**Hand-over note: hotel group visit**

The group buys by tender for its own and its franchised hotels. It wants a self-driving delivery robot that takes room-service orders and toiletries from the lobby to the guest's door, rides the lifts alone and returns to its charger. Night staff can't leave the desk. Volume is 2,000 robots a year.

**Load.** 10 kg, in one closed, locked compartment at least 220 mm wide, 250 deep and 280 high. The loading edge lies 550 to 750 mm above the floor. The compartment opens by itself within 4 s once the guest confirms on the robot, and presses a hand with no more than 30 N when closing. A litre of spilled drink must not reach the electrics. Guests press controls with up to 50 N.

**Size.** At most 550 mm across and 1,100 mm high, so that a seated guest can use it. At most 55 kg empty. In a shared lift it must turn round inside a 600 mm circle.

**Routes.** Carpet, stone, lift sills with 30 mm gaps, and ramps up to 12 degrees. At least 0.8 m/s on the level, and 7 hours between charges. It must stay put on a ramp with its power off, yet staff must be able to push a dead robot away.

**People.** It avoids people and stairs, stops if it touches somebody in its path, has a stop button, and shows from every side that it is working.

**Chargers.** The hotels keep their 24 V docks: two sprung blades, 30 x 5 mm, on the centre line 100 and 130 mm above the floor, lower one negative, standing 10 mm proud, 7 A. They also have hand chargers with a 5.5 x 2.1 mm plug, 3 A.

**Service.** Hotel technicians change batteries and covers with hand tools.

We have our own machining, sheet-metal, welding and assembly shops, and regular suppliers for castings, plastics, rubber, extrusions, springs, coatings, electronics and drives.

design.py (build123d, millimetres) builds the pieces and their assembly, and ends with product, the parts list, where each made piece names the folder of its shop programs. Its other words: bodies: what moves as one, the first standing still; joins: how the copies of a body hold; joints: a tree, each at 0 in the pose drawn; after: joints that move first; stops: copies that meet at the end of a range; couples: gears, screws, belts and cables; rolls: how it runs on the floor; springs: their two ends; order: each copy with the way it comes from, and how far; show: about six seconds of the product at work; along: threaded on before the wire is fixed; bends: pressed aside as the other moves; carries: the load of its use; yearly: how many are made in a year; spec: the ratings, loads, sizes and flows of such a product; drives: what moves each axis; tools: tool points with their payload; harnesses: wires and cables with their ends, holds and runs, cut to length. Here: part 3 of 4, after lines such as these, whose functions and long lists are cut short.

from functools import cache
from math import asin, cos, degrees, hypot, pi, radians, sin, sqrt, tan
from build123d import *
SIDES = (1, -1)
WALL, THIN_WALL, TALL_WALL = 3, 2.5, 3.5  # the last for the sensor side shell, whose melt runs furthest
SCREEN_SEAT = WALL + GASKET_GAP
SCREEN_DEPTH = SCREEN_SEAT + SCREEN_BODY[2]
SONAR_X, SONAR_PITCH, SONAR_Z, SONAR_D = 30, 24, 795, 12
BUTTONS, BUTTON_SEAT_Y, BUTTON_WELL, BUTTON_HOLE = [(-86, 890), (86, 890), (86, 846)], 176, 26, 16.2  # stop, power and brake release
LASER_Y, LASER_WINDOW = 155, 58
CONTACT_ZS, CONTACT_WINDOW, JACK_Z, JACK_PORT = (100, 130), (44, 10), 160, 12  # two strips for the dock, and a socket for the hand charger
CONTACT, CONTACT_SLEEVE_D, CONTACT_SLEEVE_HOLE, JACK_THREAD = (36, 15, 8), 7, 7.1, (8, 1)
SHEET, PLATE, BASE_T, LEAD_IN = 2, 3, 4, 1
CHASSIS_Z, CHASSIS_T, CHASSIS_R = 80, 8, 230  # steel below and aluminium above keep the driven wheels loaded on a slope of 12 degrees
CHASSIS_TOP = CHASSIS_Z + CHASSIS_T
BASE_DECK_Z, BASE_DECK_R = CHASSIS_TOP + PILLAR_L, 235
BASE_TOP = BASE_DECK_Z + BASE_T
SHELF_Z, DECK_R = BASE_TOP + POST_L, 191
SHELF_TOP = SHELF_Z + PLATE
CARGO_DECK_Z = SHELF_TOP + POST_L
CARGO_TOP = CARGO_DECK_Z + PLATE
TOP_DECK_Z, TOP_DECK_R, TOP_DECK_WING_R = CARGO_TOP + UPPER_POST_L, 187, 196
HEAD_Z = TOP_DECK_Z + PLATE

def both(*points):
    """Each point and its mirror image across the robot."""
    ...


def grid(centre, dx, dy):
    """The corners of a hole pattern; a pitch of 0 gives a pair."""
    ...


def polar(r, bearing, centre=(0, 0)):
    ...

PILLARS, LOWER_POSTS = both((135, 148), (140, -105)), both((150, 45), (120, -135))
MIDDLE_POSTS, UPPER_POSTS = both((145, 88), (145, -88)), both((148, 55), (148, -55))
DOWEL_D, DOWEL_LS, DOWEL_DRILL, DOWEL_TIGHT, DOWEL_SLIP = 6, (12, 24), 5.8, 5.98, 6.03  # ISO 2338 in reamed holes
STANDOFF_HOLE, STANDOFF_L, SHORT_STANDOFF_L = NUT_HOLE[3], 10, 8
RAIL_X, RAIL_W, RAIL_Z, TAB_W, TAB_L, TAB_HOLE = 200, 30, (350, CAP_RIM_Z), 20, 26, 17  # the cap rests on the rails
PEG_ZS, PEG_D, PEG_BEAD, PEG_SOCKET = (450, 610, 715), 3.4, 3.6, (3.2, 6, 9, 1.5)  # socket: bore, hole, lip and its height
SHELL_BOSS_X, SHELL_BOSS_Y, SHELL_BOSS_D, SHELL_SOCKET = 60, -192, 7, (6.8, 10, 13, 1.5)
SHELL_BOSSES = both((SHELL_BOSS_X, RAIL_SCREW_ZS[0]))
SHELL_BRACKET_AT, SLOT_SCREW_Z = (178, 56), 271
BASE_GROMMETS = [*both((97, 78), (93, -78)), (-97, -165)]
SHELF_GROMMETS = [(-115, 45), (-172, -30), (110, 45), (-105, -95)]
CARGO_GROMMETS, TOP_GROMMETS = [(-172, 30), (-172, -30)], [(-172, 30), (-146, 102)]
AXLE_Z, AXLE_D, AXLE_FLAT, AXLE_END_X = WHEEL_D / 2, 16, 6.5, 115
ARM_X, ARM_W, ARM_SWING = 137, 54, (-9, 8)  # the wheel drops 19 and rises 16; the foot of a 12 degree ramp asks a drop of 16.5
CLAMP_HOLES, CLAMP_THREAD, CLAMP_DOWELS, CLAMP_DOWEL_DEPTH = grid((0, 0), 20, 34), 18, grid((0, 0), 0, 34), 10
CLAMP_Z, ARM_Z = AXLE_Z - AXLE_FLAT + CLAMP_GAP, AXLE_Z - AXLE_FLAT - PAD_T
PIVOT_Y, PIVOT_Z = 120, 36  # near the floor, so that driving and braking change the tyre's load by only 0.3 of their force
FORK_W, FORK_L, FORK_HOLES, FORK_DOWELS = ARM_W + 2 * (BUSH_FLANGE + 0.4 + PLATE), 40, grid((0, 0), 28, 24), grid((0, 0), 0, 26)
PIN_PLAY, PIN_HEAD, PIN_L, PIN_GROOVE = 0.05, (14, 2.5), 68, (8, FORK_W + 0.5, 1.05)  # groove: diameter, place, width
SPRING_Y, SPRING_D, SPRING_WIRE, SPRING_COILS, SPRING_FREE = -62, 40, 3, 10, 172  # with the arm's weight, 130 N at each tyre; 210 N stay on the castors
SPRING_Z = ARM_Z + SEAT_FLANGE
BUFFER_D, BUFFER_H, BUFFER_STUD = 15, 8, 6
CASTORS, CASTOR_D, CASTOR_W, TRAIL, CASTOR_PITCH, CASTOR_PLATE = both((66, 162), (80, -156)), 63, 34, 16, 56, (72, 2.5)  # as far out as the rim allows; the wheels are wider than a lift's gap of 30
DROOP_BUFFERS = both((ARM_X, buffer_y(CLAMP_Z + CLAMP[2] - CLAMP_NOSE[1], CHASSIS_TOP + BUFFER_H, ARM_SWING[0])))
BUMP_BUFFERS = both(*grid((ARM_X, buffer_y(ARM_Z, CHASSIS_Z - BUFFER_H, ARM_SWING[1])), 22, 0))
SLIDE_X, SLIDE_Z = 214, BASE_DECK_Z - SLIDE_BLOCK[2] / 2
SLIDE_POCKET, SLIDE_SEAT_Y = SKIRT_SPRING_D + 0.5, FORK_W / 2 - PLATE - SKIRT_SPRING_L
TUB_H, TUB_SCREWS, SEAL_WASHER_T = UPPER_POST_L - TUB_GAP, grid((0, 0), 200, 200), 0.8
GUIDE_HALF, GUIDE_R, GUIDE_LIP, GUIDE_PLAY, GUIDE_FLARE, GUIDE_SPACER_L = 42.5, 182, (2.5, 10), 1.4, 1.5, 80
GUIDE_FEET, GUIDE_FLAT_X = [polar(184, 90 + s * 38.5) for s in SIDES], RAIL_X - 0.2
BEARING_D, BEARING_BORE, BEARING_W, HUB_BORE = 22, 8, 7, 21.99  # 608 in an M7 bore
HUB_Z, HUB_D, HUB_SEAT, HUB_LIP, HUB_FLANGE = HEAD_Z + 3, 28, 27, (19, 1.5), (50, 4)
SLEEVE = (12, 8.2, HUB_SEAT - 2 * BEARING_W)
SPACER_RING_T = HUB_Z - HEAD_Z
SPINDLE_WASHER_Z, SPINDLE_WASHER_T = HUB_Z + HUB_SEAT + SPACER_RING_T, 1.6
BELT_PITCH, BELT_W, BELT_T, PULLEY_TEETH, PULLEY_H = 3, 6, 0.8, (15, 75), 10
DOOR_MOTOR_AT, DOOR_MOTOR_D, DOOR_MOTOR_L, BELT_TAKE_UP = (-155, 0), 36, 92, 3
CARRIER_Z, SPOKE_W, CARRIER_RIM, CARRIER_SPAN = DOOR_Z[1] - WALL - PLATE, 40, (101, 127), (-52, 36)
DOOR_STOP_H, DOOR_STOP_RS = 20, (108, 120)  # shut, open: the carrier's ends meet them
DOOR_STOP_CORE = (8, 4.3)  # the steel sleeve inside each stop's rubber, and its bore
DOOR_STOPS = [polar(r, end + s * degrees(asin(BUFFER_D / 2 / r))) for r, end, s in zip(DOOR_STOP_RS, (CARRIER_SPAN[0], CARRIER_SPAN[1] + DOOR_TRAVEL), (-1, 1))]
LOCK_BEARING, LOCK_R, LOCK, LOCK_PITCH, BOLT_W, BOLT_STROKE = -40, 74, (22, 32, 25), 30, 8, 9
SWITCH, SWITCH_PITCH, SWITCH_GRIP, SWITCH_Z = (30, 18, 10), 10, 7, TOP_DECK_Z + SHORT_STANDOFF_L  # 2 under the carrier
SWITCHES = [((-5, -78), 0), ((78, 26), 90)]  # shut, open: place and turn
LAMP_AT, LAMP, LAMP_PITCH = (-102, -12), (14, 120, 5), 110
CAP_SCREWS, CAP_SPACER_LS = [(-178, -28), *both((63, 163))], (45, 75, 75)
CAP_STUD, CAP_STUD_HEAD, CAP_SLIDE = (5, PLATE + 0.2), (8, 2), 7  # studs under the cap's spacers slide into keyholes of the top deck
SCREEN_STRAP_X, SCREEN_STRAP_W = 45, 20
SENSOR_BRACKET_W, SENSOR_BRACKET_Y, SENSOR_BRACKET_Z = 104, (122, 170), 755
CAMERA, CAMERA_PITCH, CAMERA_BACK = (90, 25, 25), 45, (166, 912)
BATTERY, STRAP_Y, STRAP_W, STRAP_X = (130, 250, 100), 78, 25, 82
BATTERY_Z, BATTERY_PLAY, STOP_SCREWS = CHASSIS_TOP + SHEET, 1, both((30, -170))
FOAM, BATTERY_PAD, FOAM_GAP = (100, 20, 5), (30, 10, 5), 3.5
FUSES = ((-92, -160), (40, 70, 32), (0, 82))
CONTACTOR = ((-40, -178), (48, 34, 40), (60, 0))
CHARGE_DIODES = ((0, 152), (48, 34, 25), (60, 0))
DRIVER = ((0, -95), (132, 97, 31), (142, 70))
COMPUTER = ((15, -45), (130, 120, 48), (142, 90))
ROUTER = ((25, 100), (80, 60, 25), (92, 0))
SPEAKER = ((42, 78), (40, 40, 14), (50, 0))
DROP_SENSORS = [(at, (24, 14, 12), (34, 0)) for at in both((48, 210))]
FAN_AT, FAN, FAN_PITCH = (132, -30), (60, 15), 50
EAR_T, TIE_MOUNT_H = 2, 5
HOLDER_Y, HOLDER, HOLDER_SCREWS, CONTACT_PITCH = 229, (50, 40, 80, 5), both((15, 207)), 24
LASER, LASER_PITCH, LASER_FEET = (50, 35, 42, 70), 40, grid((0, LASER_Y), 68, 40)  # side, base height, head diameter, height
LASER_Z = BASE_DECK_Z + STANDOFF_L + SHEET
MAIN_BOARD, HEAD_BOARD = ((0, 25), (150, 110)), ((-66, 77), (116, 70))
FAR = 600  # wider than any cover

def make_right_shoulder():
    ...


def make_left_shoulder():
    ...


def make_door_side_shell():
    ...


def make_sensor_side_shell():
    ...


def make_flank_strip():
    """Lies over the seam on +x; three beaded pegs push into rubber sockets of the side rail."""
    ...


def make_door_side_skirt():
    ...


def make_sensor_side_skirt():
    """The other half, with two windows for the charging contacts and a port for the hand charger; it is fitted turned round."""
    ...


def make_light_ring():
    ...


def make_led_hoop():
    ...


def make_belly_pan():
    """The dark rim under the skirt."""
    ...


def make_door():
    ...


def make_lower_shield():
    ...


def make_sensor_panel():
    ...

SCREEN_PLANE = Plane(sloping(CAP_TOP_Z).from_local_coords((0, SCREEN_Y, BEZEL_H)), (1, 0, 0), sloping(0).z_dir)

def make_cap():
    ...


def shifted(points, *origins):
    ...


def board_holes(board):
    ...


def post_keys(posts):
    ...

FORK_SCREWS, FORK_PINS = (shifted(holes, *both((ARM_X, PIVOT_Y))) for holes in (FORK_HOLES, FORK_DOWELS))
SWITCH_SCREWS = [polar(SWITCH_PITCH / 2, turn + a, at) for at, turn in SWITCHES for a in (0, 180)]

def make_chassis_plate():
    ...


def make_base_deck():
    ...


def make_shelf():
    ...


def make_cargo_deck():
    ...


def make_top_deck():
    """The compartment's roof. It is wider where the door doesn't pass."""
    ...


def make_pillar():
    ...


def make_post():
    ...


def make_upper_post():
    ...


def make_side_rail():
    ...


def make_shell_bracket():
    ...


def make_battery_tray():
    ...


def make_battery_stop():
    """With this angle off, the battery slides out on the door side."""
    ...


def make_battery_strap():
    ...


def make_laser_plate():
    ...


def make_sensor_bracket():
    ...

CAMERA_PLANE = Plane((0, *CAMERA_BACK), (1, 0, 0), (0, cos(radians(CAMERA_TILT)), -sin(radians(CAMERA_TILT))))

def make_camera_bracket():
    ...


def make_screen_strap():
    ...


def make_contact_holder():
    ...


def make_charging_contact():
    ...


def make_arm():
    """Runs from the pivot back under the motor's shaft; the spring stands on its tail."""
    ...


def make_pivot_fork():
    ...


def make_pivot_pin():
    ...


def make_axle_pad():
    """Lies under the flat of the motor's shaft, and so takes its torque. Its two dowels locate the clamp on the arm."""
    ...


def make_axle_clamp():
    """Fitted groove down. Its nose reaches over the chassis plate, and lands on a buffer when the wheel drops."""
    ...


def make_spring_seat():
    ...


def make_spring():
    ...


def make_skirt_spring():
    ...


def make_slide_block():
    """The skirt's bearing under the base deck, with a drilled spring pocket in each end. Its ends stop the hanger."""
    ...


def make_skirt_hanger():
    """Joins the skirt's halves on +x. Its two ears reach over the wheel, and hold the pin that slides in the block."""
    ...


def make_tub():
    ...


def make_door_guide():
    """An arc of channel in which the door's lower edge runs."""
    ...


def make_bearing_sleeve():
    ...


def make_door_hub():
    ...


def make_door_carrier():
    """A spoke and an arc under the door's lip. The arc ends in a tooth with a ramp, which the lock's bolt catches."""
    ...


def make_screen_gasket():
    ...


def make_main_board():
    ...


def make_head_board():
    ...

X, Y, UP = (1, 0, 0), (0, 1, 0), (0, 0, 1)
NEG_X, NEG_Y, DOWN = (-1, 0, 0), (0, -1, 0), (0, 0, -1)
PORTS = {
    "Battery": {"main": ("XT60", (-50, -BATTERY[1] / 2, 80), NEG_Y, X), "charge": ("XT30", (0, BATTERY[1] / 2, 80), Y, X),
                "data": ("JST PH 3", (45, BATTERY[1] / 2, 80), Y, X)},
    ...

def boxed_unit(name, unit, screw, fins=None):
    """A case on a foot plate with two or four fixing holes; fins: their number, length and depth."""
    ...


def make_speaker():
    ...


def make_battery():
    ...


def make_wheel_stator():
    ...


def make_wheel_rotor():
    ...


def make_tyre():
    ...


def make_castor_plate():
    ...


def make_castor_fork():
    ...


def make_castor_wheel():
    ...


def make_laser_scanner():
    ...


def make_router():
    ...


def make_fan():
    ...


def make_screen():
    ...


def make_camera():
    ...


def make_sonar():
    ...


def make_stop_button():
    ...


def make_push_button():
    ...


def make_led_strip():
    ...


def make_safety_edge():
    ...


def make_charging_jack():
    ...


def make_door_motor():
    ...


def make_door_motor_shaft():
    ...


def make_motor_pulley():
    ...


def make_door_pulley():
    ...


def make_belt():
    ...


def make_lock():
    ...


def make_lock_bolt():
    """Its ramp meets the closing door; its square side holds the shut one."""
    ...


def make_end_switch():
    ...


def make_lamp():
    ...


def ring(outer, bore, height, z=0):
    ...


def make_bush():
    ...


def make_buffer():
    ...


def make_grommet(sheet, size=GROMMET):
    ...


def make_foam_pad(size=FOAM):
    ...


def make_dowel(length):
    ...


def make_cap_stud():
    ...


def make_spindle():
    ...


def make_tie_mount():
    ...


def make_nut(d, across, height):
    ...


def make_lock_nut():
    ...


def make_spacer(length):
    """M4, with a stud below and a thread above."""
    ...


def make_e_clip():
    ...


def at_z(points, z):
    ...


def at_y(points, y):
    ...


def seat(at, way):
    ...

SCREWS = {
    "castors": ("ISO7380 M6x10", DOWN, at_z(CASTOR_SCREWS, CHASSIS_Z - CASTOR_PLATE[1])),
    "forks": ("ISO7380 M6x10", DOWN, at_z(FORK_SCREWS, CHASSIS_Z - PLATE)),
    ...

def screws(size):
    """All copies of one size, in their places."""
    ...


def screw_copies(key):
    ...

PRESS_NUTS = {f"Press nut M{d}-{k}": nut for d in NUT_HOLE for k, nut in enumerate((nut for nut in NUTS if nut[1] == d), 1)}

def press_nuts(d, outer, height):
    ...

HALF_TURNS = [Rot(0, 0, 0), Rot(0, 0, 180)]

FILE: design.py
PLACES = {
    "Battery": [Pos(0, 0, BATTERY_Z)],
    "Fuse block": [Pos(*FUSES[0], CHASSIS_TOP)],
    "Contactor": [Pos(*CONTACTOR[0], BASE_TOP)],
    "Charge diodes": [Pos(*CHARGE_DIODES[0], CHASSIS_TOP)],
    "Charging jack": [Plane((0, HOLDER_Y, JACK_Z), X, Y).location],
    "Drop sensor": [Pos(*unit[0], CHASSIS_TOP) for unit in DROP_SENSORS],
    "Safety edge": HALF_TURNS,
    "Wheel stator": [Pos(0, 0, AXLE_Z) * turn for turn in HALF_TURNS],
    "Servo driver": [Pos(*DRIVER[0], BASE_TOP)],
    "Laser scanner": [Pos(0, LASER_Y, LASER_Z)],
    "LED strip": [Pos(0, 0, BASE_TOP)],
    "Computer": [Pos(*COMPUTER[0], SHELF_TOP)],
    "Router": [Pos(*ROUTER[0], SHELF_TOP)],
    "Fan": [Pos(*FAN_AT, SHELF_TOP)],
    "Door motor": [Pos(*DOOR_MOTOR_AT, TOP_DECK_Z)],
    "Lock": [Pos(*polar(LOCK_R, LOCK_BEARING), HEAD_Z) * Rot(0, 0, LOCK_BEARING)],
    "End switch": [Pos(*at, SWITCH_Z) * Rot(0, 0, turn) for at, turn in SWITCHES],
    "Lamp": [Pos(*LAMP_AT, TOP_DECK_Z)],
    "Speaker": [Pos(*SPEAKER[0], HEAD_Z)],
    "Sonar": [Pos(s * SONAR_X, SENSOR_BRACKET_Y[1], SONAR_Z) * Rot(0, 90 - 90 * s, 0) for s in SIDES],
    "Camera": [CAMERA_PLANE.location],
    **{name: [Plane(at, X, Y).location] for name, at in zip(("Stop button", "Push button", "Release button"), at_y(BUTTONS, BUTTON_SEAT_Y))},
    "Screen": [SCREEN_PLANE.location],
}
SCREEN_PADS = [SCREEN_PLANE.location * Pos(s * SCREEN_STRAP_X, 0, -SCREEN_DEPTH - FOAM_GAP) * Rot(0, 0, 90) for s in SIDES]
CAP_SEATS = [seat((*at, HEAD_Z + length), DOWN) for at, length in zip(CAP_SCREWS, CAP_SPACER_LS)]
# The pins of both arms and both skirt hangers, each under its head.
PIN_SEATS = [*(Plane((s * (ARM_X + FORK_W / 2), PIVOT_Y, PIVOT_Z), UP, (-s, 0, 0)).location for s in SIDES),
             *(Plane((s * SLIDE_X, FORK_W / 2, SLIDE_Z), UP, NEG_Y).location for s in SIDES)]
SKIRT_SPRINGS = [(s * SLIDE_X, way) for s in SIDES for way in SIDES]
# The short dowels: the plate that each is pressed into, and where it stands.
DOWELS = [(plate, at) for plate, points in [
    ("Chassis plate-1", at_z(FORK_PINS, CHASSIS_TOP - DOWEL_LS[0]) + at_z(post_keys(PILLARS), CHASSIS_Z)),
    ("Base deck-1", at_z(post_keys(LOWER_POSTS), BASE_DECK_Z)),
    ("Shelf-1", at_z(post_keys(MIDDLE_POSTS), SHELF_Z)),
    ("Cargo deck-1", at_z(post_keys(UPPER_POSTS), CARGO_DECK_Z)),
] for at in points]


def copies(piece, places):
    return [(at if isinstance(at, Location) else Pos(*at)) * piece for at in places]


# ---- Wiring
HEAD_LINK = "+24V GND CANH CANL STOP ON RELEASE"
# The boards' upright JST sockets: series, place on the board, turn, and the nets from pin 1 on. On each board, sockets that take the same plug have the same pin-out.
HEADERS = {
    "Main board": {
        "J1": ("VH", (-28, -46), 0, "BAT GND"), "J2": ("ZH", (28, -47), 0, "STOP DRIVE_COIL"), "J3": ("PH", (67, 22), 90, "CANH CANL GND"),
        "J4": ("XA", (67, 36), 90, "+5V GND DROP1"), "J5": ("XA", (-67, 36), 90, "+5V GND DROP2"), "J6": ("PH", (-67, 23), 90, "EDGE1 GND"),
        "J7": ("XH", (-67, -8), 90, "+12V LED GND"), "J8": ("PH", (0, -47), 0, "CANH CANL GND"), "J9": ("EH", (12, 47), 0, "+24V GND"),
        "J10": ("XH", (-56, -46), 0, "+12V GND"), "J11": ("ZH", (-42, -47), 0, "TX RX GND"), "J12": ("XH", (67, 6), 90, "+12V GND"),
        "J13": ("XH", (67, -10), 90, "+12V GND"), "J14": ("XH", (-67, -29), 90, HEAD_LINK), "J15": ("PH", (44, -47), 0, "EDGE2 GND"),
        "J16": ("XA", (67, -30), 90, "BRAKE GND"), "J17": ("XA", (-67, 8), 90, "BRAKE GND"),
    },
    "Head board": {
        "J1": ("XH", (-51, -9), 90, HEAD_LINK), "J2": ("PH", (-37, -29), 0, "MOTOR_A MOTOR_B +3V3 GND ENC_A ENC_B"),
        "J3": ("EH", (-21, -29), 0, "+24V LAMP"), "J4": ("XH", (-7, -29), 0, "+24V LOCK"), "J5": ("PH", (52, -19), 90, "+24V GND SHUT"),
        "J6": ("PH", (52, 18), 90, "+24V GND OPEN"), "J7": ("PH", (52, 2), 90, "SPK_A SPK_B"), "J8": ("XH", (-51, 14), 90, "+24V GND SPK_A SPK_B"),
        "J9": ("XA", (-22, 29), 0, "+24V GND STOP HALT"), "J10": ("ZH", (42, 29), 0, "ON GND"), "J11": ("PH", (26, 29), 0, "+5V TRIG1 ECHO1 GND"),
        "J12": ("PH", (-2, 29), 0, "+5V TRIG2 ECHO2 GND"), "J13": ("ZH", (12, 29), 0, "RELEASE GND"),
    },
}
# Tie mounts: the copy that each is stuck to, its place, the way it faces, and the way the bundle runs.
TIE_MOUNTS = {
    **{f"motor {k}": ("Battery strap-2", (s * (BATTERY[0] / 2 + BATTERY_PLAY + SHEET), -STRAP_Y, 165), (s, 0, 0), UP) for k, s in enumerate(SIDES, 1)},
    **{f"floor {k}": ("Base deck-1", (s * 92, 125, BASE_DECK_Z), DOWN, Y) for k, s in enumerate(SIDES, 1)},
    **{f"rear {k}": ("Base deck-1", (s * 100, -112, BASE_TOP), UP, Y) for k, s in enumerate(SIDES, 1)},
    "ring": ("Base deck-1", (-150, 8, BASE_TOP), UP, X),
    "lock": ("Top deck-1", (38, -62, HEAD_Z), UP, X),
    "hub": ("Top deck-1", (60, -8, HEAD_Z), UP, Y),
    "board": ("Top deck-1", (24, 47, HEAD_Z), UP, X),
    "button": ("Top deck-1", (40, 111, HEAD_Z), UP, X),
    "sonars": ("Top deck-1", (-100, 125, HEAD_Z), UP, X),
    "sonar": ("Sensor bracket-1", (0, SENSOR_BRACKET_Y[1] - SHEET, 800), NEG_Y, X),
}
COLOURS = {"BAT": "red", "+24V": "red", "+12V": "yellow", "+5V": "orange", "+3V3": "violet", "GND": "black"}


def socket(unit, port="lead", k=1):
    kind, at, out, row = PORTS[unit][port]
    mouth = Plane(PLACES[unit][k - 1] * Plane(at, row, out).location)
    at, out, row = ([round(v, 3) for v in vector] for vector in (mouth.origin, mouth.z_dir, mouth.x_dir))
    return {"on": f"{unit}-{k}", "by": kind, "at": at, "out": out, "row": row, **({"pitch": 8} if kind == "ferrule" else {})}


def main_board(ref):
    return {"board": "Main board-1", "ref": ref, "keyed": f"label {ref}"}


def head_board(ref):
    return {"board": "Head board-1", "ref": ref, "keyed": f"label {ref}"}


def tie(mount, bundle=4):
    _, at, up, along = TIE_MOUNTS[mount]
    return {"tie": f"Tie mount-{list(TIE_MOUNTS).index(mount) + 1}", "at": tuple(Vector(at) + Vector(up) * (TIE_MOUNT_H + bundle / 2)), "along": along}


def on_post(copy, *at):
    return {"tie": copy, "at": at, "along": UP}


def harness(name, after, ends, runs, links=(), holds=None, cover=None, cable=None):
    """links: two ends joined pin for pin, the wire, its amps, and the nets if no board gives them. cable: kind and diameter, if they share a jacket."""
    wires = []
    for a, b, size, amps, *nets in links:
        nets = (nets or HEADERS[ends[a]["board"].removesuffix("-1")][ends[a]["ref"]])[-1].split()
        spare = iter(("white", "blue", "green", "grey", "brown"))
        taken = sum(wire[2].startswith(f"{b}.") for wire in wires)
        for pin, net in enumerate(nets, 1):
            loaded = net in COLOURS or len(nets) == 2 or net.startswith(("PHASE", "MOTOR", "SPK"))
            wires.append([net, f"{a}.{pin}", f"{b}.{taken + pin}", f"{size} {COLOURS.get(net) or next(spare)}", amps if loaded else min(amps, 0.1)])
    cores = {"cores": [[net, first[2:], second[2:], wire.split()[-1], amps] for net, first, second, wire, amps in wires]} if wires else {}
    return {"name": name, "after": after, "ends": ends, "holds": holds or {}, "runs": [{"via": run, "cover": cover} if cover and isinstance(run, list) else run for run in runs],
            **({"cables": [{"kind": cable[0], "d": cable[1], "from": "a", "to": "b", **cores}]} if cable else {"wires": wires})}


# Rails: the battery gives 24 V (29 V when full). Its 20 A fuse feeds the drive contactor and the servo driver (13 A, 25 A peak), which runs both hub motors
# and reads their Hall sensors and encoders. Its 7.5 A fuse feeds the main board (J1, 3.4 A), whose main switch the power button holds on. The board passes
# 24 V through a 2 A fuse to the laser (J9) and the head (J14), and makes 12 V 3 A for computer (J10), router (J12), fan (J13) and light ring (J7), and 5 V for
# the drop sensors (J4, J5). The head board drives the door motor, limited to 0.24 A, and reads its encoder (J2), switches lamp (J3) and lock (J4), reads end
# switches (J5, J6), stop button (J9) and sonars (J11, J12), passes the power and release buttons on (J10, J13), and feeds screen (J8) and speaker (J7).
# Springs hold both wheel brakes on. Their coils (J16, J17, 0.35 A each) have a 1.5 A fuse ahead of the main switch, and are fed only while the stop loop is shut
# and the controller asks, or while the release button is held, which works with the robot off. The stop loop also feeds the drive contactor's coil (J2). The
# controller drops contactor and brakes for either safety edge (J6, J15), and keeps to 0.5 m/s where its inertial sensor finds a slope. Dock contacts (7 A)
# and hand charger's jack (3 A) each reach the pack through an ideal diode: they are dead off the charger, and charge a flat or switched-off robot. Both boards,
# the driver and the pack's BMS (charge, current, temperature) share one CAN bus, which the computer reaches through the main board (J11); the camera is on
# USB, and laser, router and screen are on Ethernet.
HARNESSES = [
    harness("Battery lead", "Flank strip-2", {"a": socket("Battery", "main"), "b": socket("Fuse block", "in")}, [["a", 95, (-72, -178, 160), "b"]],
            [("a", "b", "AWG12 silicone", 16, "BAT GND")]),
    harness("Fuse link", "Main board-1", {"a": socket("Fuse block", "drive"), "b": socket("Contactor", "in")},
            [["a", 205, (-96, -168, 207), (-95, -171, 250), (-75, -176, 277), "b"]], [("a", "b", "AWG12 silicone", 13, "BAT GND")]),
    harness("Charge lead", "Flank strip-2", {"a": socket("Battery", "charge"), "b": socket("Charge diodes", "out")}, [["a", 65, "b"]], [("a", "b", "AWG16 silicone", 7, "BAT GND")]),
    harness("Jack lead", "@contacts", {"a": socket("Charge diodes", "jack"), "b": socket("Charging jack")}, [["a", 95, (12, 175, 155), "b"]], [("a", "b", "AWG18 silicone", 3, "CHARGER GND")]),
    {"name": "Contact wires", "after": "@contacts",
     "ends": {"a": socket("Charge diodes", "dock"),
              **{f"pole {k}": {"on": screw_copies("contacts")[2 * k - 1], "by": "ring M4", "at": (-CONTACT_PITCH / 2, HOLDER_Y - HOLDER[3], z), "out": NEG_X, "row": NEG_Y}
                 for k, z in enumerate(CONTACT_ZS, 1)}},
     "runs": [["a", 115, (-22, 165, 148), (-38, 208, 136), "pole 2"], ["a", 100, (-20, 175, 132), (-30, 196, 112), "pole 1"]],
     "wires": [["DOCK", "a.1", "pole 2.1", "AWG16 silicone red", 7], ["DOCK_GND", "a.2", "pole 1.1", "AWG16 silicone black", 7]]},
    harness("Drive supply", "Main board-1", {"a": socket("Contactor", "out"), "b": socket("Servo driver", "power")},
            [["a", 100, (-22, -152, 284), "b"]], [("a", "b", "AWG12 silicone", 13, "BAT GND")]),

    harness("Drive coil", "Main board-1", {"a": main_board("J2"), "b": socket("Contactor", "coil")},
            [["a", 160, (38, -30, 242), (85, -40, 222), (106, -72, 217), "t", 190, (80, -160, 224), (0, -180, 268), "b"]], [("a", "b", "AWG26", 0.1)], {"t": tie("rear 1")}),
    harness("Logic supply", "Main board-1", {"a": main_board("J1"), "b": socket("Fuse block", "logic")},
            [["a", 170, (-38, -36, 250), (-85, -42, 226), (-106, -72, 218), "t", 150, (-99, -146, 224), (-98, -159, 207), (-93, -139, 150), "b"]], [("a", "b", "AWG18", 3.4)],
            {"t": tie("rear 2", 5)}),
    *(harness(f"Motor lead {k}", "Main board-1",
              {"a": socket("Servo driver", f"phases {k}"), "c": socket("Servo driver", f"encoder {k}"), "e": main_board(f"J{15 + k}"), "b": socket("Wheel stator", k=k)},
              [{"via": ["b", 150, (s * 88, -12, 90), (s * 79, -55, 112), "t", 85, (s * 88, -78, 207), "y"], "cover": "braid"},
               ["y", 75, (s * 72, -86, 272), "a"], ["y", 70, (s * 70, -68, 265), "c"], ["y", (115, 150)[k - 1], (s * 88, -50, 268), "e"]],
              [("a", "b", "AWG18 silicone", 6.7, "PHASE_U PHASE_V PHASE_W"), ("c", "b", "AWG28 PTFE", 0.05, "+5V GND HALL_U HALL_V HALL_W ENC_A ENC_B"),
               ("e", "b", "AWG26 PTFE", 0.35)],
              {"t": tie(f"motor {k}", 7.4), "y": {"at": (s * 89, -78, 243), "along": UP}}) for k, s in enumerate(SIDES, 1)),
    harness("Driver bus", "Main board-1", {"a": main_board("J8"), "b": socket("Servo driver", "can")}, [["a", 75, (0, -38, 260), "b"]], [("a", "b", "AWG26", 0.05)], cover="twisted"),
    harness("Right floor loom", "Main board-1", {"a": main_board("J3"), "b": socket("Battery", "data"), "c": main_board("J4"), "d": socket("Drop sensor", "io")},
            [{"via": ["a", 140, (82, 55, 245), (99, 74, 207), (97, 95, 193), "t", 110, (78, 158, 188), (52, 158, 174), "b"], "cover": "twisted"},
             ["c", 115, (80, 70, 238), (93, 80, 207), (92, 95, 196), "t", 160, (82, 175, 185), (50, 208, 130), "d"]],
            [("a", "b", "AWG26", 0.05), ("c", "d", "AWG24", 0.03)], {"t": tie("floor 1")}),
    harness("Left floor loom", "Main board-1", {"a": main_board("J6"), "b": socket("Safety edge"), "c": main_board("J5"), "d": socket("Drop sensor", "io", 2)},
            [["a", 140, (-82, 55, 245), (-99, 74, 207), (-97, 95, 193), "t", 95, (-108, 160, 188), "u", 70, "b"],
             ["c", 115, (-80, 70, 238), (-93, 80, 207), (-92, 95, 196), "t", 160, (-82, 175, 185), (-51, 208, 130), "d"]],
            [("a", "b", "AWG26", 0.01), ("c", "d", "AWG24", 0.03)], {"t": tie("floor 2"), "u": on_post("Pillar-2", -129, 159.5, 145)}),
    harness("Rear edge lead", "Main board-1", {"a": main_board("J15"), "b": socket("Safety edge", k=2)},
            [["a", 185, (60, -35, 245), (92, -62, 235), (99, -78, 207), (112, -92, 190), "t", 115, (135, -145, 128), "b"]], [("a", "b", "AWG26", 0.01)],
            {"t": on_post("Pillar-3", 128.5, -111, 160)}),
    harness("Laser supply", "@laser", {"a": main_board("J9"), "b": socket("Laser scanner", "power")}, [["a", 75, (12, 88, 243), "b"]], [("a", "b", "AWG24", 0.2)]),
    harness("Light ring lead", "@hoop", {"a": main_board("J7"), "b": socket("LED strip")}, [["a", 105, (-85, 15, 242), "t", 70, "b"]], [("a", "b", "AWG24", 0.5)], {"t": tie("ring")}),
    harness("Computer loom", "@shelf", {"a": main_board("J10"), "b": socket("Computer", "power"), "c": main_board("J11"), "d": socket("Computer", "serial")},
            [["a", 175, (-70, -35, 272), (-112, -98, 292), "t", 130, (-108, -99, 373), (-88, -94, 397), "b"],
             ["c", 195, (-52, -35, 278), (-104, -100, 298), "t", 135, (-104, -91, 373), (-85, -78, 397), "d"]],
            [("a", "b", "AWG22", 1.5), ("c", "d", "AWG26", 0.02)], {"t": on_post("Post-4", -120, -122.5, 325)}),
    harness("Router loom", "@shelf", {"a": main_board("J12"), "b": socket("Router", "power"), "c": main_board("J13"), "d": socket("Fan")},
            [["a", 125, (85, 35, 262), "t", 140, (112, 49, 373), (95, 76, 392), "b"], ["c", 130, (85, 22, 260), "t", 120, (113, 41, 373), (116, 25, 389), "d"]],
            [("a", "b", "AWG24", 0.35), ("c", "d", "AWG24", 0.1)], {"t": on_post("Post-1", 138, 45, 315)}),
    harness("Laser data", "@shelf", {"a": socket("Laser scanner", "lan"), "b": socket("Computer", "lan 1")},
            [["a", 200, (-35, 98, 242), (-112, 55, 272), "t", 185, (-119, 43, 373), (-120, 10, 405), (-100, -18, 400), "b"]], holds={"t": on_post("Post-2", -137.5, 45, 315)}, cable=("Cat6", 4)),
    harness("Router data", "@shelf", {"a": socket("Computer", "lan 2"), "b": socket("Router", "lan 1")}, [["a", 145, (-98, 28, 396), (-80, 72, 391), "b"]], cable=("Cat6", 4)),
    harness("Head link", "@top deck", {"a": main_board("J14"), "b": head_board("J1")},
            [["a", 300, (-85, -8, 268), (-165, -28, 335), (-172, -32, 373), "t", 150, (-171, -33, 538), "u", 95, "v", 150, (-164, 0, 715), "w", 75, "x", 145, (-170, 35, 869), (-142, 54, 912), "b"]],
            [("a", "b", "AWG24", 1)], {"t": on_post("Post-8", -151, -74.5, 455), "u": on_post("Upper post-4", -161.5, -49, 575), "v": on_post("Upper post-4", -161.5, -49, 665),
                                       "w": on_post("Upper post-2", -154, 41.5, 765), "x": on_post("Upper post-2", -154, 41.5, 835)},
            cable=("7x0.25 twisted cable", 5.4)),
    harness("Door motor lead", "@top deck", {"a": head_board("J2"), "b": socket("Door motor", "io")},
            [["a", 170, (-120, 38, 903), (-160, 26, 895), (-174, 25, 869), "t", 90, (-174, 11, 768), (-165, 6, 755), "b"]], [("a", "b", "AWG26", 0.24)],
            {"t": on_post("Door motor-1", -170.6, 9, 810)}, "braid"),
    harness("Lamp lead", "@top deck", {"a": head_board("J3"), "b": socket("Lamp")}, [["a", 60, (-93, 38, 900), "b"]], [("a", "b", "AWG26", 0.05)]),
    harness("Speaker lead", "@top deck", {"a": head_board("J7"), "b": socket("Speaker")}, [["a", 55, (-4, 82, 899), "b"]], [("a", "b", "AWG26", 0.6)]),
    harness("Lock loom", "@top deck", {"a": head_board("J4"), "b": socket("Lock"), "c": head_board("J5"), "d": socket("End switch")},
            [["a", 115, (-55, 48, 903), (-10, 47, 892), "t", 80, (52, 32, 878), "u", 70, (58, -45, 878), "v", 75, (-10, -60, 877), "b"], ["c", 60, (-3, 55, 898), "t"], ["v", 35, "d"]],
            [("a", "b", "AWG26", 0.25), ("c", "d", "AWG26", 0.02)], {"t": tie("board"), "u": tie("hub"), "v": tie("lock")}),
    harness("Button loom", "@sensor panel", {"a": head_board("J10"), "b": socket("Push button"), "c": head_board("J6"), "d": socket("End switch", k=2)},
            [["a", 80, (-8, 110, 900), "t", 80, (76, 125, 884), "b"], ["c", 75, (-2, 100, 898), "t", 100, (76, 95, 878), "d"]],
            [("a", "b", "AWG26", 0.01), ("c", "d", "AWG26", 0.02)], {"t": tie("button")}),
    harness("Stop lead", "@sensor panel", {"a": head_board("J9"), "b": socket("Stop button")}, [["a", 55, (-88, 120, 901), "b"]], [("a", "b", "AWG26", 0.1)]),
    harness("Sonar loom", "@sensor panel", {"a": head_board("J11"), "b": socket("Sonar", "io"), "c": head_board("J12"), "d": socket("Sonar", "io", 2),
                                            "e": head_board("J13"), "f": socket("Release button")},
            [["a", 85, (-50, 118, 901), "t", 175, (-130, 115, 885), (-141, 104, 869), (-142, 125, 835), (-122, 150, 812), "y", 105, "u", 100, (58, 160, 798), (70, 169, 796), "b"],
             ["c", 60, (-70, 116, 898), "t"], ["y", 55, (-72, 172, 797), "d"], ["e", 70, (-60, 117, 899), "t"], ["u", 110, (45, 157, 812), (76, 153, 838), "f"]],
            [("a", "b", "AWG28", 0.02), ("c", "d", "AWG28", 0.02), ("e", "f", "AWG28", 0.01)],
            {"t": tie("sonars"), "u": tie("sonar", 3), "y": {"at": (-98, 159, 803), "along": X}}),
    harness("Camera data", "@camera", {"a": socket("Camera"), "b": socket("Computer", "usb")},
            [["a", 250, (-85, 166, 915), (-114, 149, 914), (-138, 125, 904), (-149, 107, 869), "t", 105, (-162, 68, 735), "u", 105, "v", 280, (-175, 28, 538), (-160, 0, 460), (-115, -40, 406), "b"]],
            holds={"t": on_post("Upper post-2", -154, 67.5, 790), "u": on_post("Upper post-2", -160.5, 60, 690), "v": on_post("Upper post-2", -160.5, 49, 590)}, cable=("USB cable", 3.6)),
    harness("Screen data", "@camera", {"a": socket("Screen", "lan"), "b": socket("Router", "lan 2")},
            [["a", 335, (-148, 105, 928), (-147, 96, 869), (-142, 118, 775), "t", 255, (-166, 70, 590), (-173, 36, 538), "u", 165, (-132, 70, 425), (-108, 80, 402), (-75, 110, 391), "b"]],
            holds={"t": on_post("Upper post-2", -143, 67.5, 670), "u": on_post("Post-6", -142, 75.5, 460)}, cable=("Cat6", 4)),
    harness("Screen supply", "@camera", {"a": head_board("J8"), "b": socket("Screen", "io")}, [["a", 115, (-125, 90, 912), (-145, 78, 925), (-125, 68, 934), "b"]], [("a", "b", "AWG24", 0.6)]),
]


if __name__ == "__main__":
    assembly = Compound(children=[
        Location((0, 0, CHASSIS_Z)) * make_chassis_plate(),  # Chassis plate-1
        Location((0, 0, BASE_DECK_Z)) * make_base_deck(),  # Base deck-1
        Location((0, 0, SHELF_Z)) * make_shelf(),  # Shelf-1
        Location((0, 0, CARGO_DECK_Z)) * make_cargo_deck(),  # Cargo deck-1
        Location((0, 0, TOP_DECK_Z)) * make_top_deck(),  # Top deck-1
        *copies(make_dowel(DOWEL_LS[0]), [at for _, at in DOWELS]),  # Dowel
        *copies(make_pillar(), at_z(PILLARS, CHASSIS_TOP)),  # Pillar
        *copies(make_post(), at_z(LOWER_POSTS, BASE_TOP) + at_z(MIDDLE_POSTS, SHELF_TOP)),  # Post
        *copies(make_upper_post(), at_z(UPPER_POSTS, CARGO_TOP)),  # Upper post
        *copies(make_side_rail(), [(RAIL_X, 0, 0), (-RAIL_X - PLATE, 0, 0)]),  # Side rail
        *copies(make_shell_bracket(), both((*SHELL_BRACKET_AT, BASE_TOP))),  # Shell bracket
        Location() * make_door_side_shell(),  # Door side shell-1
        Location() * make_right_shoulder(),  # Right shoulder-1
        Location() * make_left_shoulder(),  # Left shoulder-1
        Location() * make_sensor_side_shell(),  # Sensor side shell-1
        Location() * make_door_side_skirt(),  # Door side skirt-1
        HALF_TURNS[1] * make_sensor_side_skirt(),  # Sensor side skirt-1
        *copies(make_flank_strip(), HALF_TURNS),  # Flank strip
        Location() * make_light_ring(),  # Light ring-1
        Location((0, 0, BASE_TOP)) * make_led_hoop(),  # LED hoop-1
        *copies(make_led_strip(), PLACES["LED strip"]),  # LED strip
        Location() * make_belly_pan(),  # Belly pan-1
        *copies(make_safety_edge(), PLACES["Safety edge"]),  # Safety edge
        *copies(make_skirt_hanger(), HALF_TURNS),  # Skirt hanger
        *copies(make_slide_block(), [turn * Pos(SLIDE_X, 0, SLIDE_Z) for turn in HALF_TURNS]),  # Slide block
        *copies(make_skirt_spring(), [seat((x, way * SLIDE_SEAT_Y, SLIDE_Z), (0, way, 0)) for x, way in SKIRT_SPRINGS]),  # Skirt spring
        Location() * make_lower_shield(),  # Lower shield-1
        Location() * make_sensor_panel(),  # Sensor panel-1
        Location() * make_cap(),  # Cap-1
        Location() * make_door(),  # Door-1
        *copies(make_arm(), both((ARM_X, 0, 0))),  # Arm
        *copies(make_pivot_fork(), both((ARM_X, PIVOT_Y, CHASSIS_Z))),  # Pivot fork
        *copies(make_pivot_pin(), PIN_SEATS),  # Pivot pin
        *copies(make_e_clip(), [at * Pos(0, 0, PIN_GROOVE[1]) for at in PIN_SEATS]),  # Pin clip
        *copies(make_bush(), [seat((s * ARM_X + way * ARM_W / 2, PIVOT_Y, PIVOT_Z), (-way, 0, 0)) for s in SIDES for way in SIDES]),  # Bush
        *copies(make_axle_pad(), both((ARM_X, 0, ARM_Z))),  # Axle pad
        *copies(make_dowel(DOWEL_LS[1]), at_z(shifted(CLAMP_DOWELS, *both((ARM_X, 0))), ARM_Z - PLATE - LEAD_IN)),  # Long dowel
        *copies(make_axle_clamp(), [Pos(s * ARM_X, 0, CLAMP_Z) * Rot(0, 180, 0) for s in SIDES]),  # Axle clamp
        *copies(make_spring_seat(), both((ARM_X, SPRING_Y, ARM_Z)) + [seat(at, DOWN) for at in both((ARM_X, SPRING_Y, BASE_DECK_Z))]),  # Spring seat
        *copies(make_spring(), both((ARM_X, SPRING_Y, SPRING_Z))),  # Spring
        *copies(make_buffer(), at_z(DROOP_BUFFERS, CHASSIS_TOP) + [seat(at, DOWN) for at in at_z(BUMP_BUFFERS, CHASSIS_Z)]),  # Buffer
        *copies(make_wheel_stator(), PLACES["Wheel stator"]),  # Wheel stator
        *copies(make_wheel_rotor(), PLACES["Wheel stator"]),  # Wheel rotor
        *copies(make_tyre(), PLACES["Wheel stator"]),  # Tyre
        *copies(make_castor_plate(), CASTORS),  # Castor plate
        *copies(make_castor_fork(), CASTORS),  # Castor fork
        *copies(make_castor_wheel(), [(x, y - TRAIL, CASTOR_D / 2) for x, y in CASTORS]),  # Castor wheel
        Location((0, 0, CHASSIS_TOP)) * make_battery_tray(),  # Battery tray-1
        Location((0, 0, CHASSIS_TOP)) * make_battery_stop(),  # Battery stop-1
        *copies(make_battery(), PLACES["Battery"]),  # Battery
        *copies(make_battery_strap(), [(0, s * STRAP_Y, BATTERY_Z) for s in SIDES]),  # Battery strap
        *copies(boxed_unit("Fuse block", FUSES, 4), PLACES["Fuse block"]),  # Fuse block
        *copies(boxed_unit("Contactor", CONTACTOR, 4), PLACES["Contactor"]),  # Contactor
        *copies(boxed_unit("Charge diodes", CHARGE_DIODES, 4), PLACES["Charge diodes"]),  # Charge diodes
        *copies(make_charging_jack(), PLACES["Charging jack"]),  # Charging jack
        *copies(boxed_unit("Drop sensor", DROP_SENSORS[0], 3), PLACES["Drop sensor"]),  # Drop sensor
        Location((0, HOLDER_Y, CHASSIS_TOP), (0, 0, 180)) * make_contact_holder(),  # Contact holder-1
        *copies(make_charging_contact(), [(0, HOLDER_Y, z) for z in CONTACT_ZS]),  # Charging contact
        *copies(boxed_unit("Servo driver", DRIVER, 4, (11, 50, 6)), PLACES["Servo driver"]),  # Servo driver
        Location((*MAIN_BOARD[0], BASE_DECK_Z + STANDOFF_L)) * make_main_board(),  # Main board-1
        Location((*HEAD_BOARD[0], TOP_DECK_Z + STANDOFF_L)) * make_head_board(),  # Head board-1
        *copies(ring(STANDOFF_HOLE, 3, STANDOFF_L), at_z(board_holes(MAIN_BOARD) + LASER_FEET, BASE_DECK_Z) + at_z(board_holes(HEAD_BOARD), TOP_DECK_Z)),  # Standoff
        Location((0, LASER_Y, LASER_Z - SHEET)) * make_laser_plate(),  # Laser plate-1
        *copies(make_laser_scanner(), PLACES["Laser scanner"]),  # Laser scanner
        *copies(boxed_unit("Computer", COMPUTER, 4, (17, 130, 10)), PLACES["Computer"]),  # Computer
        *copies(make_router(), PLACES["Router"]),  # Router
        *copies(make_fan(), PLACES["Fan"]),  # Fan
        Location((0, 0, CARGO_TOP)) * make_tub(),  # Tub-1
        *copies(make_spacer(GUIDE_SPACER_L), at_z(both(*GUIDE_FEET), CARGO_TOP)),  # Guide spacer
        *copies(make_door_guide(), [Pos(0, 0, CARGO_TOP + GUIDE_SPACER_L) * turn for turn in HALF_TURNS]),  # Door guide
        Location((0, 0, TOP_DECK_Z)) * make_spindle(),  # Spindle-1
        *copies(ring(*SLEEVE[:2], SPACER_RING_T), [(0, 0, HEAD_Z), (0, 0, HUB_Z + HUB_SEAT)]),  # Spacer ring
        Location((0, 0, SPINDLE_WASHER_Z)) * ring(12, 6.4, SPINDLE_WASHER_T),  # Spindle washer-1
        Location((0, 0, SPINDLE_WASHER_Z + SPINDLE_WASHER_T)) * make_lock_nut(),  # Spindle nut-1
        *copies(ring(12.5, BEARING_BORE, BEARING_W), [(0, 0, HUB_Z), (0, 0, HUB_Z + HUB_SEAT - BEARING_W)]),  # Bearing inner ring
        *copies(ring(BEARING_D, 12.6, BEARING_W), [(0, 0, HUB_Z), (0, 0, HUB_Z + HUB_SEAT - BEARING_W)]),  # Bearing outer ring
        Location((0, 0, HUB_Z + BEARING_W)) * make_bearing_sleeve(),  # Bearing sleeve-1
        Location((0, 0, HUB_Z)) * make_door_hub(),  # Door hub-1
        Location((0, 0, CARRIER_Z)) * make_door_carrier(),  # Door carrier-1
        Location((0, 0, HUB_Z)) * make_door_pulley(),  # Door pulley-1
        Location((*DOOR_MOTOR_AT, HUB_Z)) * make_motor_pulley(),  # Motor pulley-1
        Location((0, 0, HUB_Z + PULLEY_H / 2)) * make_belt(),  # Belt-1
        *copies(make_door_motor(), PLACES["Door motor"]),  # Door motor
        *copies(make_door_motor_shaft(), PLACES["Door motor"]),  # Door motor shaft
        *copies(make_lock(), PLACES["Lock"]),  # Lock
        *copies(make_lock_bolt(), PLACES["Lock"]),  # Lock bolt
        *copies(ring(BUFFER_D, DOOR_STOP_CORE[0], DOOR_STOP_H), at_z(DOOR_STOPS, HEAD_Z)),  # Door stop
        *copies(ring(*DOOR_STOP_CORE, DOOR_STOP_H), at_z(DOOR_STOPS, HEAD_Z)),  # Door stop core
        *copies(make_end_switch(), PLACES["End switch"]),  # End switch
        *copies(make_lamp(), PLACES["Lamp"]),  # Lamp
        *copies(make_speaker(), PLACES["Speaker"]),  # Speaker
        Location() * make_sensor_bracket(),  # Sensor bracket-1
        *copies(make_sonar(), PLACES["Sonar"]),  # Sonar
        Location() * make_camera_bracket(),  # Camera bracket-1
        *copies(make_camera(), PLACES["Camera"]),  # Camera
        *copies(make_stop_button(), PLACES["Stop button"]),  # Stop button
        *copies(make_push_button(), PLACES["Push button"]),  # Push button
        *copies(make_push_button(), PLACES["Release button"]),  # Release button
        *copies(make_nut(16, 19, 3), [seat(at, NEG_Y) for at in at_y(BUTTONS, BUTTON_SEAT_Y - WALL)]),  # Button nut
        *copies(make_screen(), PLACES["Screen"]),  # Screen
        SCREEN_PLANE.offset(-SCREEN_SEAT).location * make_screen_gasket(),  # Screen gasket-1
        *copies(make_screen_strap(), both((SCREEN_STRAP_X, 0, 0))),  # Screen strap
        *copies(ring(5, 4, 8, -8), CAP_SEATS),  # Insert
        CAP_SEATS[0] * make_spacer(CAP_SPACER_LS[0]),  # Short cap spacer-1
        *copies(make_spacer(CAP_SPACER_LS[1]), CAP_SEATS[1:]),  # Long cap spacer
        *copies(make_cap_stud(), [seat(at, DOWN) for at in at_z(CAP_SCREWS, HEAD_Z)]),  # Cap stud
        *copies(make_grommet(BASE_T), at_z(BASE_GROMMETS, BASE_DECK_Z)),  # Base grommet
        *copies(make_grommet(PLATE), at_z(SHELF_GROMMETS, SHELF_Z) + at_z(CARGO_GROMMETS, CARGO_DECK_Z) + at_z(TOP_GROMMETS, TOP_DECK_Z)),  # Grommet
        *copies(make_grommet(PLATE, SHELL_SOCKET), [seat(at, Y) for at in at_y(SHELL_BOSSES, SHELL_BOSS_Y)]),  # Shell socket
        *copies(make_grommet(PLATE, PEG_SOCKET), [seat((s * RAIL_X, 0, z), (s, 0, 0)) for s in SIDES for z in PEG_ZS]),  # Peg socket
        *copies(make_foam_pad(), SCREEN_PADS),  # Foam pad
        *copies(make_foam_pad(BATTERY_PAD), [(0, s * STRAP_Y, BATTERY_Z + BATTERY[2] + FOAM_GAP - BATTERY_PAD[2]) for s in SIDES]),  # Battery pad
        *copies(ring(9, 4.3, SEAL_WASHER_T), at_z(TUB_SCREWS, CARGO_TOP + WALL)),  # Tub washer
        *copies(ring(CONTACT_SLEEVE_D, 4.3, HOLDER[3]), [seat(at, Y) for at in SCREWS["contacts"][2]]),  # Contact sleeve
        *copies(ring(STANDOFF_HOLE, 3, SHORT_STANDOFF_L), at_z(SWITCH_SCREWS, TOP_DECK_Z)),  # Short standoff
        *press_nuts(3, 6.3, 1.5),  # Press nut M3
        *press_nuts(4, 7.9, 2),  # Press nut M4
        *copies(make_tie_mount(), [Plane(at, Vector(along).cross(Vector(up)), up).location for _, at, up, along in TIE_MOUNTS.values()]),  # Tie mount
        *screws("ISO4026 M3x4"),  # Set screw M3x4
        *screws("ISO4762 M6x16"),  # Screw M6x16
        *screws("ISO4762 M6x20"),  # Screw M6x20
        *screws("ISO4762 M6x30"),  # Screw M6x30
        *screws("ISO7380 M3x5"),  # Screw M3x5
        *screws("ISO7380 M3x6"),  # Screw M3x6
        *screws("ISO7380 M3x8"),  # Screw M3x8
        *screws("ISO7380 M3x10"),  # Screw M3x10
        *screws("ISO7380 M3x12"),  # Screw M3x12
        *screws("ISO7380 M3x20"),  # Screw M3x20
        *screws("ISO7380 M4x6"),  # Screw M4x6
        *screws("ISO7380 M4x8"),  # Screw M4x8
        *screws("ISO7380 M4x10"),  # Screw M4x10
        *screws("ISO7380 M4x12"),  # Screw M4x12
        *screws("ISO7380 M4x16"),  # Screw M4x16
        *screws("ISO7380 M4x25"),  # Screw M4x25
        *screws("ISO7380 M4x35"),  # Screw M4x35
        *screws("ISO7380 M5x8"),  # Screw M5x8
        *screws("ISO7380 M5x10"),  # Screw M5x10
        *screws("ISO7380 M6x10"),  # Screw M6x10
        *screws("TAPPING 3.5x13"),  # Tapping screw 3.5x13
    ])


# ---- The product
def made(material, finish, *names):
    return {name: {"folder": name.lower().replace(" ", "_"), "material": material, "finish": finish} for name in names}


def bought(name, finish, material, grams, *threads):
    return {"bought": name, "finish": finish, "material": material, "grams": grams, **({"threads": list(threads)} if threads else {})}


def thread(d, z0, z1, at=(0, 0), male=False):
    return {"male": male, "d": d, "pitch": {3: 0.5, 4: 0.7, 6: 1, 16: 1}[d], "from": [*at, z0], "to": [*at, z1]}


def spacer(length):
    return bought(f"hexagon spacer M4 x {length}, male-female", "zinc steel", "steel", round(length / 3), thread(4, 0, -6, male=True), thread(4, length, length - 9))


def some(name, *numbers):
    return [f"{name}-{k}" for k in numbers]


def every(name, count, first=1):
    return some(name, *range(first, first + count))


def put(names, way=UP, travel=FAR):
    return {"put": [names] if isinstance(names, str) else names, "from": way, "travel": travel}


def drive_in(key):
    return put(screw_copies(key), SCREWS[key][1], 40)


def stick_mounts(host):
    return [put(f"Tie mount-{k}", up, 20) for k, (copy, _, up, _) in enumerate(TIE_MOUNTS.values(), 1) if copy == host]


def press_in(host):
    return [put(name, way, 20) for name, (sheet, _, way, _) in PRESS_NUTS.items() if sheet == host]


def dowel_in(host):
    return put([f"Dowel-{k}" for k, (plate, _) in enumerate(DOWELS, 1) if plate == host], UP, 20)


def group(name, first, *steps):
    return {"group": name, "steps": [{"put": [first]}, *steps]}


HUB_MOTOR = "6.5 inch brushless hub servo motor 24 V 160 W, 8 N m, with soft grooved rubber tyre, two sealed bearings, Hall sensors, 1400 line encoder and spring-applied brake 6 N m, coil 24 V 8 W"
CASTOR = "plate swivel castor 63 x 34, 80 high, double ball race, 300 N"
GEAR_MOTOR = "36 mm planetary gear motor 24 V 10 W, 100:1, with encoder"
SOLENOID = "solenoid latch 24 V 6 W, sprung bolt, 9 mm stroke"
STOP_BUSH = "rubber bush 15 x 20, bonded on a steel sleeve 8 x 4.3"
ARMS, WHEELS = ("right arm", "left arm"), ("right wheel", "left wheel")

ORDER = [
    {"put": ["Chassis plate-1"]}, dowel_in("Chassis plate-1"), put(every("Pillar", 4)), drive_in("pillar feet"),
    put(every("Pivot fork", 2), DOWN), drive_in("forks"), put(every("Buffer", 2)), put(every("Buffer", 4, 3), DOWN),
    *(step for k, s in enumerate(SIDES, 1) for step in (
        group(f"axle pad {k}", f"Axle pad-{k}", put(every("Long dowel", 2, 2 * k - 1))),
        group(ARMS[k - 1], f"Arm-{k}", put(f"Bush-{2 * k - 1}", X), put(f"Bush-{2 * k}", NEG_X), put(f"Spring seat-{k}"), drive_in(f"seat {k}"), put(f"@axle pad {k}")),
        put(f"@{ARMS[k - 1]}", DOWN), put(f"Pivot pin-{k}", (s, 0, 0)), put(f"Pin clip-{k}", DOWN),
        put([f"Wheel stator-{k}", f"Wheel rotor-{k}", f"Tyre-{k}"]), put(f"Axle clamp-{k}"), drive_in(f"clamp {k}"))),
    *(put([f"Castor plate-{k}", f"Castor fork-{k}", f"Castor wheel-{k}"], DOWN) for k in range(1, 5)), drive_in("castors"),
    put("Battery tray-1"),
    *(step for k in (1, 2) for step in (group(f"battery strap {k}", f"Battery strap-{k}", put(f"Battery pad-{k}", DOWN)), put(f"@battery strap {k}"))),
    drive_in("straps"), *stick_mounts("Battery strap-2"),
    put("Battery-1", NEG_Y), put("Battery stop-1", NEG_Y), drive_in("battery stop"),  # its power leads are plugged in last
    put(["Fuse block-1", "Charge diodes-1", *every("Drop sensor", 2)]), drive_in("power units"), drive_in("drop sensors"),
    group("contacts", "Contact holder-1", put(every("Charging contact", 2), Y), put(every("Contact sleeve", 4), NEG_Y), drive_in("contacts"), put("Charging jack-1", Y)),
    put("@contacts"), drive_in("holder"), put("Safety edge-1", Y), put("Safety edge-2", NEG_Y),
    put("Belly pan-1", DOWN), drive_in("pan"),
    put(every("Spring", 2)),  # at their free length; the base deck presses them down
    group("laser", "Laser plate-1", put("Laser scanner-1"), drive_in("laser")),
    *(group(f"shell bracket {k}", f"Shell bracket-{k}", *press_in(f"Shell bracket-{k}")) for k in (1, 2)),
    *(group(f"skirt slide {k}", f"Slide block-{k}", put(f"Skirt spring-{2 * k - 1}", Y), put(f"Skirt spring-{2 * k}", NEG_Y), put(f"Skirt hanger-{k}", (s, 0, 0)),
            put(f"Pivot pin-{k + 2}", Y), put(f"Pin clip-{k + 2}", DOWN)) for k, s in enumerate(SIDES, 1)),
    group("base deck", "Base deck-1", put(every("Standoff", 8), DOWN), dowel_in("Base deck-1"), put(every("Base grommet", 5)), *stick_mounts("Base deck-1"),
          put(some("Spring seat", 3, 4), DOWN), drive_in("upper seats"), put(every("Post", 4)), drive_in("lower post feet"),
          put("@shell bracket 1"), put("@shell bracket 2"), drive_in("shell brackets"), put("@skirt slide 1", DOWN), put("@skirt slide 2", DOWN), drive_in("slide blocks")),
    put("@base deck"), drive_in("base deck"),
    put(["Servo driver-1", "Contactor-1", "Main board-1"]), drive_in("driver"), drive_in("main board"), put("@laser"), drive_in("laser plate"),
    group("hoop", "LED hoop-1", put("LED strip-1")),  # the strip is wrapped on
    put("@hoop"), put("Light ring-1"), drive_in("light ring"),
    group("shelf", "Shelf-1", *press_in("Shelf-1"), dowel_in("Shelf-1"), put(every("Grommet", 4)), put(every("Shell socket", 2), NEG_Y),
          put(every("Post", 4, 5)), drive_in("middle post feet"), put(["Computer-1", "Router-1", "Fan-1"]), drive_in("shelf units"), drive_in("fan")),
    put("@shelf"), drive_in("shelf"),
    group("cargo deck", "Cargo deck-1", *press_in("Cargo deck-1"), dowel_in("Cargo deck-1"), put(some("Grommet", 5, 6)), put(every("Upper post", 4)), drive_in("upper post feet"),
          put(every("Guide spacer", 4)), put("Lower shield-1", NEG_Y), drive_in("shield")),
    put("@cargo deck"), drive_in("cargo deck"), put(every("Door guide", 2)), drive_in("guides"), put("Tub-1"), put(every("Tub washer", 4)), drive_in("tub"),
    group("door hub", "Door hub-1", put(["Bearing inner ring-2", "Bearing outer ring-2"], DOWN), put("Bearing sleeve-1", DOWN),
          put(["Bearing inner ring-1", "Bearing outer ring-1"], DOWN), put("Door pulley-1", DOWN), put("Door carrier-1"), drive_in("hub")),
    group("top deck", "Top deck-1", *press_in("Top deck-1"), put([*every("Standoff", 4, 9), *every("Short standoff", 4)], DOWN), put(some("Grommet", 7, 8)),
          *stick_mounts("Top deck-1"), put(["Door motor-1", "Door motor shaft-1"], DOWN), drive_in("door motor"), put("Motor pulley-1"), drive_in("motor pulley"),
          put(["Lock-1", "Lock bolt-1"]), put(["Speaker-1", "Head board-1", *every("End switch", 2)]), drive_in("lock and speaker"), drive_in("switches"),
          drive_in("head board"), *(put([f"Door stop-{k}", f"Door stop core-{k}"]) for k in (1, 2)), drive_in("door stops"), put("Lamp-1", DOWN), drive_in("lamp"),
          put("Spindle-1", DOWN), put("Spacer ring-1"), put("@door hub"), put("Spacer ring-2"), put("Spindle washer-1"), put("Spindle nut-1")),
    put("@top deck"), drive_in("top deck"),
    {"put": ["Belt-1"], "in_place": "wound"},  # an endless belt, looped over the carrier and tensioned by sliding the motor
    group("sensor panel", "Sensor bracket-1", *press_in("Sensor bracket-1"), *stick_mounts("Sensor bracket-1"), put(every("Sonar", 2), Y), drive_in("sonars"),
          put("Sensor panel-1", Y), drive_in("panel"), put(["Stop button-1", "Push button-1", "Release button-1"], Y), put(every("Button nut", 3), NEG_Y)),
    put("@sensor panel", Y),
    group("camera", "Camera bracket-1", put("Camera-1", tuple(CAMERA_PLANE.z_dir)), drive_in("camera")),
    {"put": ["@camera"], "path": [(0, -8, 0), (0, 0, FAR)]}, drive_in("head brackets"),
    put("Door-1"), drive_in("door"),
    *(group(f"screen strap {k}", f"Screen strap-{k}", put(f"Foam pad-{k}")) for k in (1, 2)),
    group("screen", "Screen-1", put("Screen gasket-1")),
    group("cap", "Cap-1", put(every("Insert", 3), DOWN), put("@screen", DOWN), put("@screen strap 1", DOWN), put("@screen strap 2", DOWN), drive_in("screen"),
          put(["Short cap spacer-1", *every("Long cap spacer", 2)], DOWN), put(every("Cap stud", 3), DOWN)),
    {"put": ["@cap"], "path": [(0, -CAP_SLIDE, 0), (0, 0, FAR)]},
    *(step for k, s in enumerate(SIDES, 1) for step in (
        group(f"rail {k}", f"Side rail-{k}", put(every("Peg socket", 3, 3 * k - 2), (s, 0, 0))), put(f"@rail {k}", (s, 0, 0)), drive_in(f"rail {k}"))),
    group("door side", "Door side shell-1", put(["Right shoulder-1", "Left shoulder-1"])),
    put("@door side", NEG_Y),
    put("Sensor side shell-1", Y), drive_in("laser slot"), drive_in("seam 1"), drive_in("seam 2"), put("Flank strip-1", X), put("Flank strip-2", NEG_X),
    put("Door side skirt-1", NEG_Y), put("Sensor side skirt-1", Y), drive_in("skirt 1"), drive_in("skirt 2"),
]

product = {
    "name": "Hotel delivery robot",
    "yearly": 2000,
    "pieces": {
        **made("ABS", "#f1eeea plastic", "Door side shell", "Right shoulder", "Left shoulder", "Sensor side shell", "Door side skirt", "Sensor side skirt", "LED hoop", "Tub"),
        **made("PC-ABS", "#0c0c0e plastic", "Cap", "Door", "Lower shield", "Sensor panel", "Flank strip"),
        **made("ABS", "#1c1d24 plastic", "Belly pan"),
        **made("SAN", "#f4f6ff plastic", "Light ring"),
        **made("acetal (POM)", "black plastic", "Door guide", "Spring seat", "Slide block"),
        **made("foam", "black rubber", "Screen gasket"),
        **made("PVC", "grey plastic", "Contact holder"),
        **made("mild steel S235", "zinc steel", "Chassis plate", "Base deck", "Side rail", "Shell bracket", "Arm", "Pivot fork", "Skirt hanger", "Battery stop",
               "Battery tray", "Battery strap", "Laser plate", "Sensor bracket", "Camera bracket", "Screen strap", "Door carrier"),
        **made("aluminium 5052-H32", "aluminium", "Shelf", "Cargo deck", "Top deck"),
        **made("aluminium 6063-T6", "aluminium", "Pillar", "Post", "Upper post"),
        **made("aluminium 6061-T6", "aluminium", "Axle pad", "Axle clamp", "Door hub"),
        **made("stainless steel 303", "stainless steel", "Pivot pin", "Bearing sleeve"),
        **made("spring steel", "blackened steel", "Spring", "Skirt spring"),
        **made("brass C360", "nickel", "Charging contact"),
        **made("FR4", "green plastic", "Main board", "Head board"),
        "Wheel stator": bought(HUB_MOTOR, "steel", "steel", 2000),
        "Wheel rotor": bought(HUB_MOTOR, "aluminium", "aluminium", 1100),
        "Tyre": bought(HUB_MOTOR, "black rubber", "rubber NR", 400),
        "Castor plate": bought(CASTOR, "zinc steel", "steel", 160),
        "Castor fork": bought(CASTOR, "zinc steel", "steel", 120),
        "Castor wheel": bought(CASTOR, "dark grey plastic", "PA6", 140),
        "Battery": bought("LiFePO4 battery pack 24 V 25 Ah with BMS protection, thermistor, CAN charge gauge, fused charge port and handle", "#2b4a86 plastic", "ABS", 5300),
        "Fuse block": bought("fuse block 32 V with negative bus, blade fuses 20 A and 7.5 A", "black plastic", "PA6", 90),
        "Contactor": bought("two-pole DC contactor 40 A, coil 24 V 2 W", "dark grey plastic", "PA6", 110),
        "Charge diodes": bought("dual ideal diode module 36 V 15 A", "black paint", "aluminium", 50),
        "Charging jack": {"bought": "JACK 5.5x2.1"},
        "Servo driver": bought("dual hub servo driver 24 V, 2 x 15 A, 30 A peak, isolated CAN", "black paint", "aluminium", 430),
        "Computer": bought("fanless navigation computer 12 V 18 W", "dark grey paint", "aluminium", 900),
        "Router": bought("4G and Wi-Fi router 12 V 4 W with three aerials", "black paint", "aluminium", 220),
        "Fan": bought("fan 60 x 15, 12 V 1 W", "black plastic", "PBT", 35),
        "Laser scanner": bought("laser scanner 270 degrees, 20 m, 24 V 4 W, Ethernet", "#15171c plastic", "PC", 130, *(thread(3, 0, 6, at) for at in grid((0, 0), LASER_PITCH, LASER_PITCH))),
        "Camera": bought("stereo depth camera 5 V 2 W with USB lead", "#15171c paint", "aluminium", 75, *(thread(3, 0, 5, at) for at in both((CAMERA_PITCH / 2, 0)))),
        "Sonar": bought("ultrasonic range sensor 5 V, two probes", "grey plastic", "ABS", 15),
        "Drop sensor": bought("infrared floor distance sensor 5 V", "black plastic", "ABS", 5),
        "Safety edge": bought("rubber contact safety edge 8 x 6, 1 mm to switch, self-adhesive, with end resistor and lead", "#1c1d24 rubber", "rubber EPDM", 18),
        "LED strip": bought("addressable RGB LED strip 12 V 6 W, self-adhesive", "white plastic", "silicone", 35),
        "Screen": bought("7 inch touch screen computer 24 V 7 W with audio amplifier", "#86b8f0 plastic", "glass", 420),
        "Speaker": bought("boxed loudspeaker 40 mm, 8 ohm 3 W", "black plastic", "ABS", 25),
        "Lamp": bought("LED light bar 24 V 1 W", "white plastic", "PC", 12),
        "End switch": bought("flat inductive proximity switch 24 V, NPN, 5 mm range", "yellow plastic", "ABS", 15),
        "Stop button": bought("emergency stop button 16 mm, two NC contacts 24 V 1 A", "red plastic", "PA6", 18, thread(16, 0, -12, male=True)),
        "Push button": bought("latching push button 16 mm, 24 V 1 A", "stainless steel", "stainless steel", 14, thread(16, 0, -12, male=True)),
        "Release button": bought("momentary push button 16 mm, 24 V 1 A", "stainless steel", "stainless steel", 14, thread(16, 0, -12, male=True)),
        "Button nut": bought("panel nut M16 x 1", "nickel", "brass", 3, thread(16, 0, 3)),
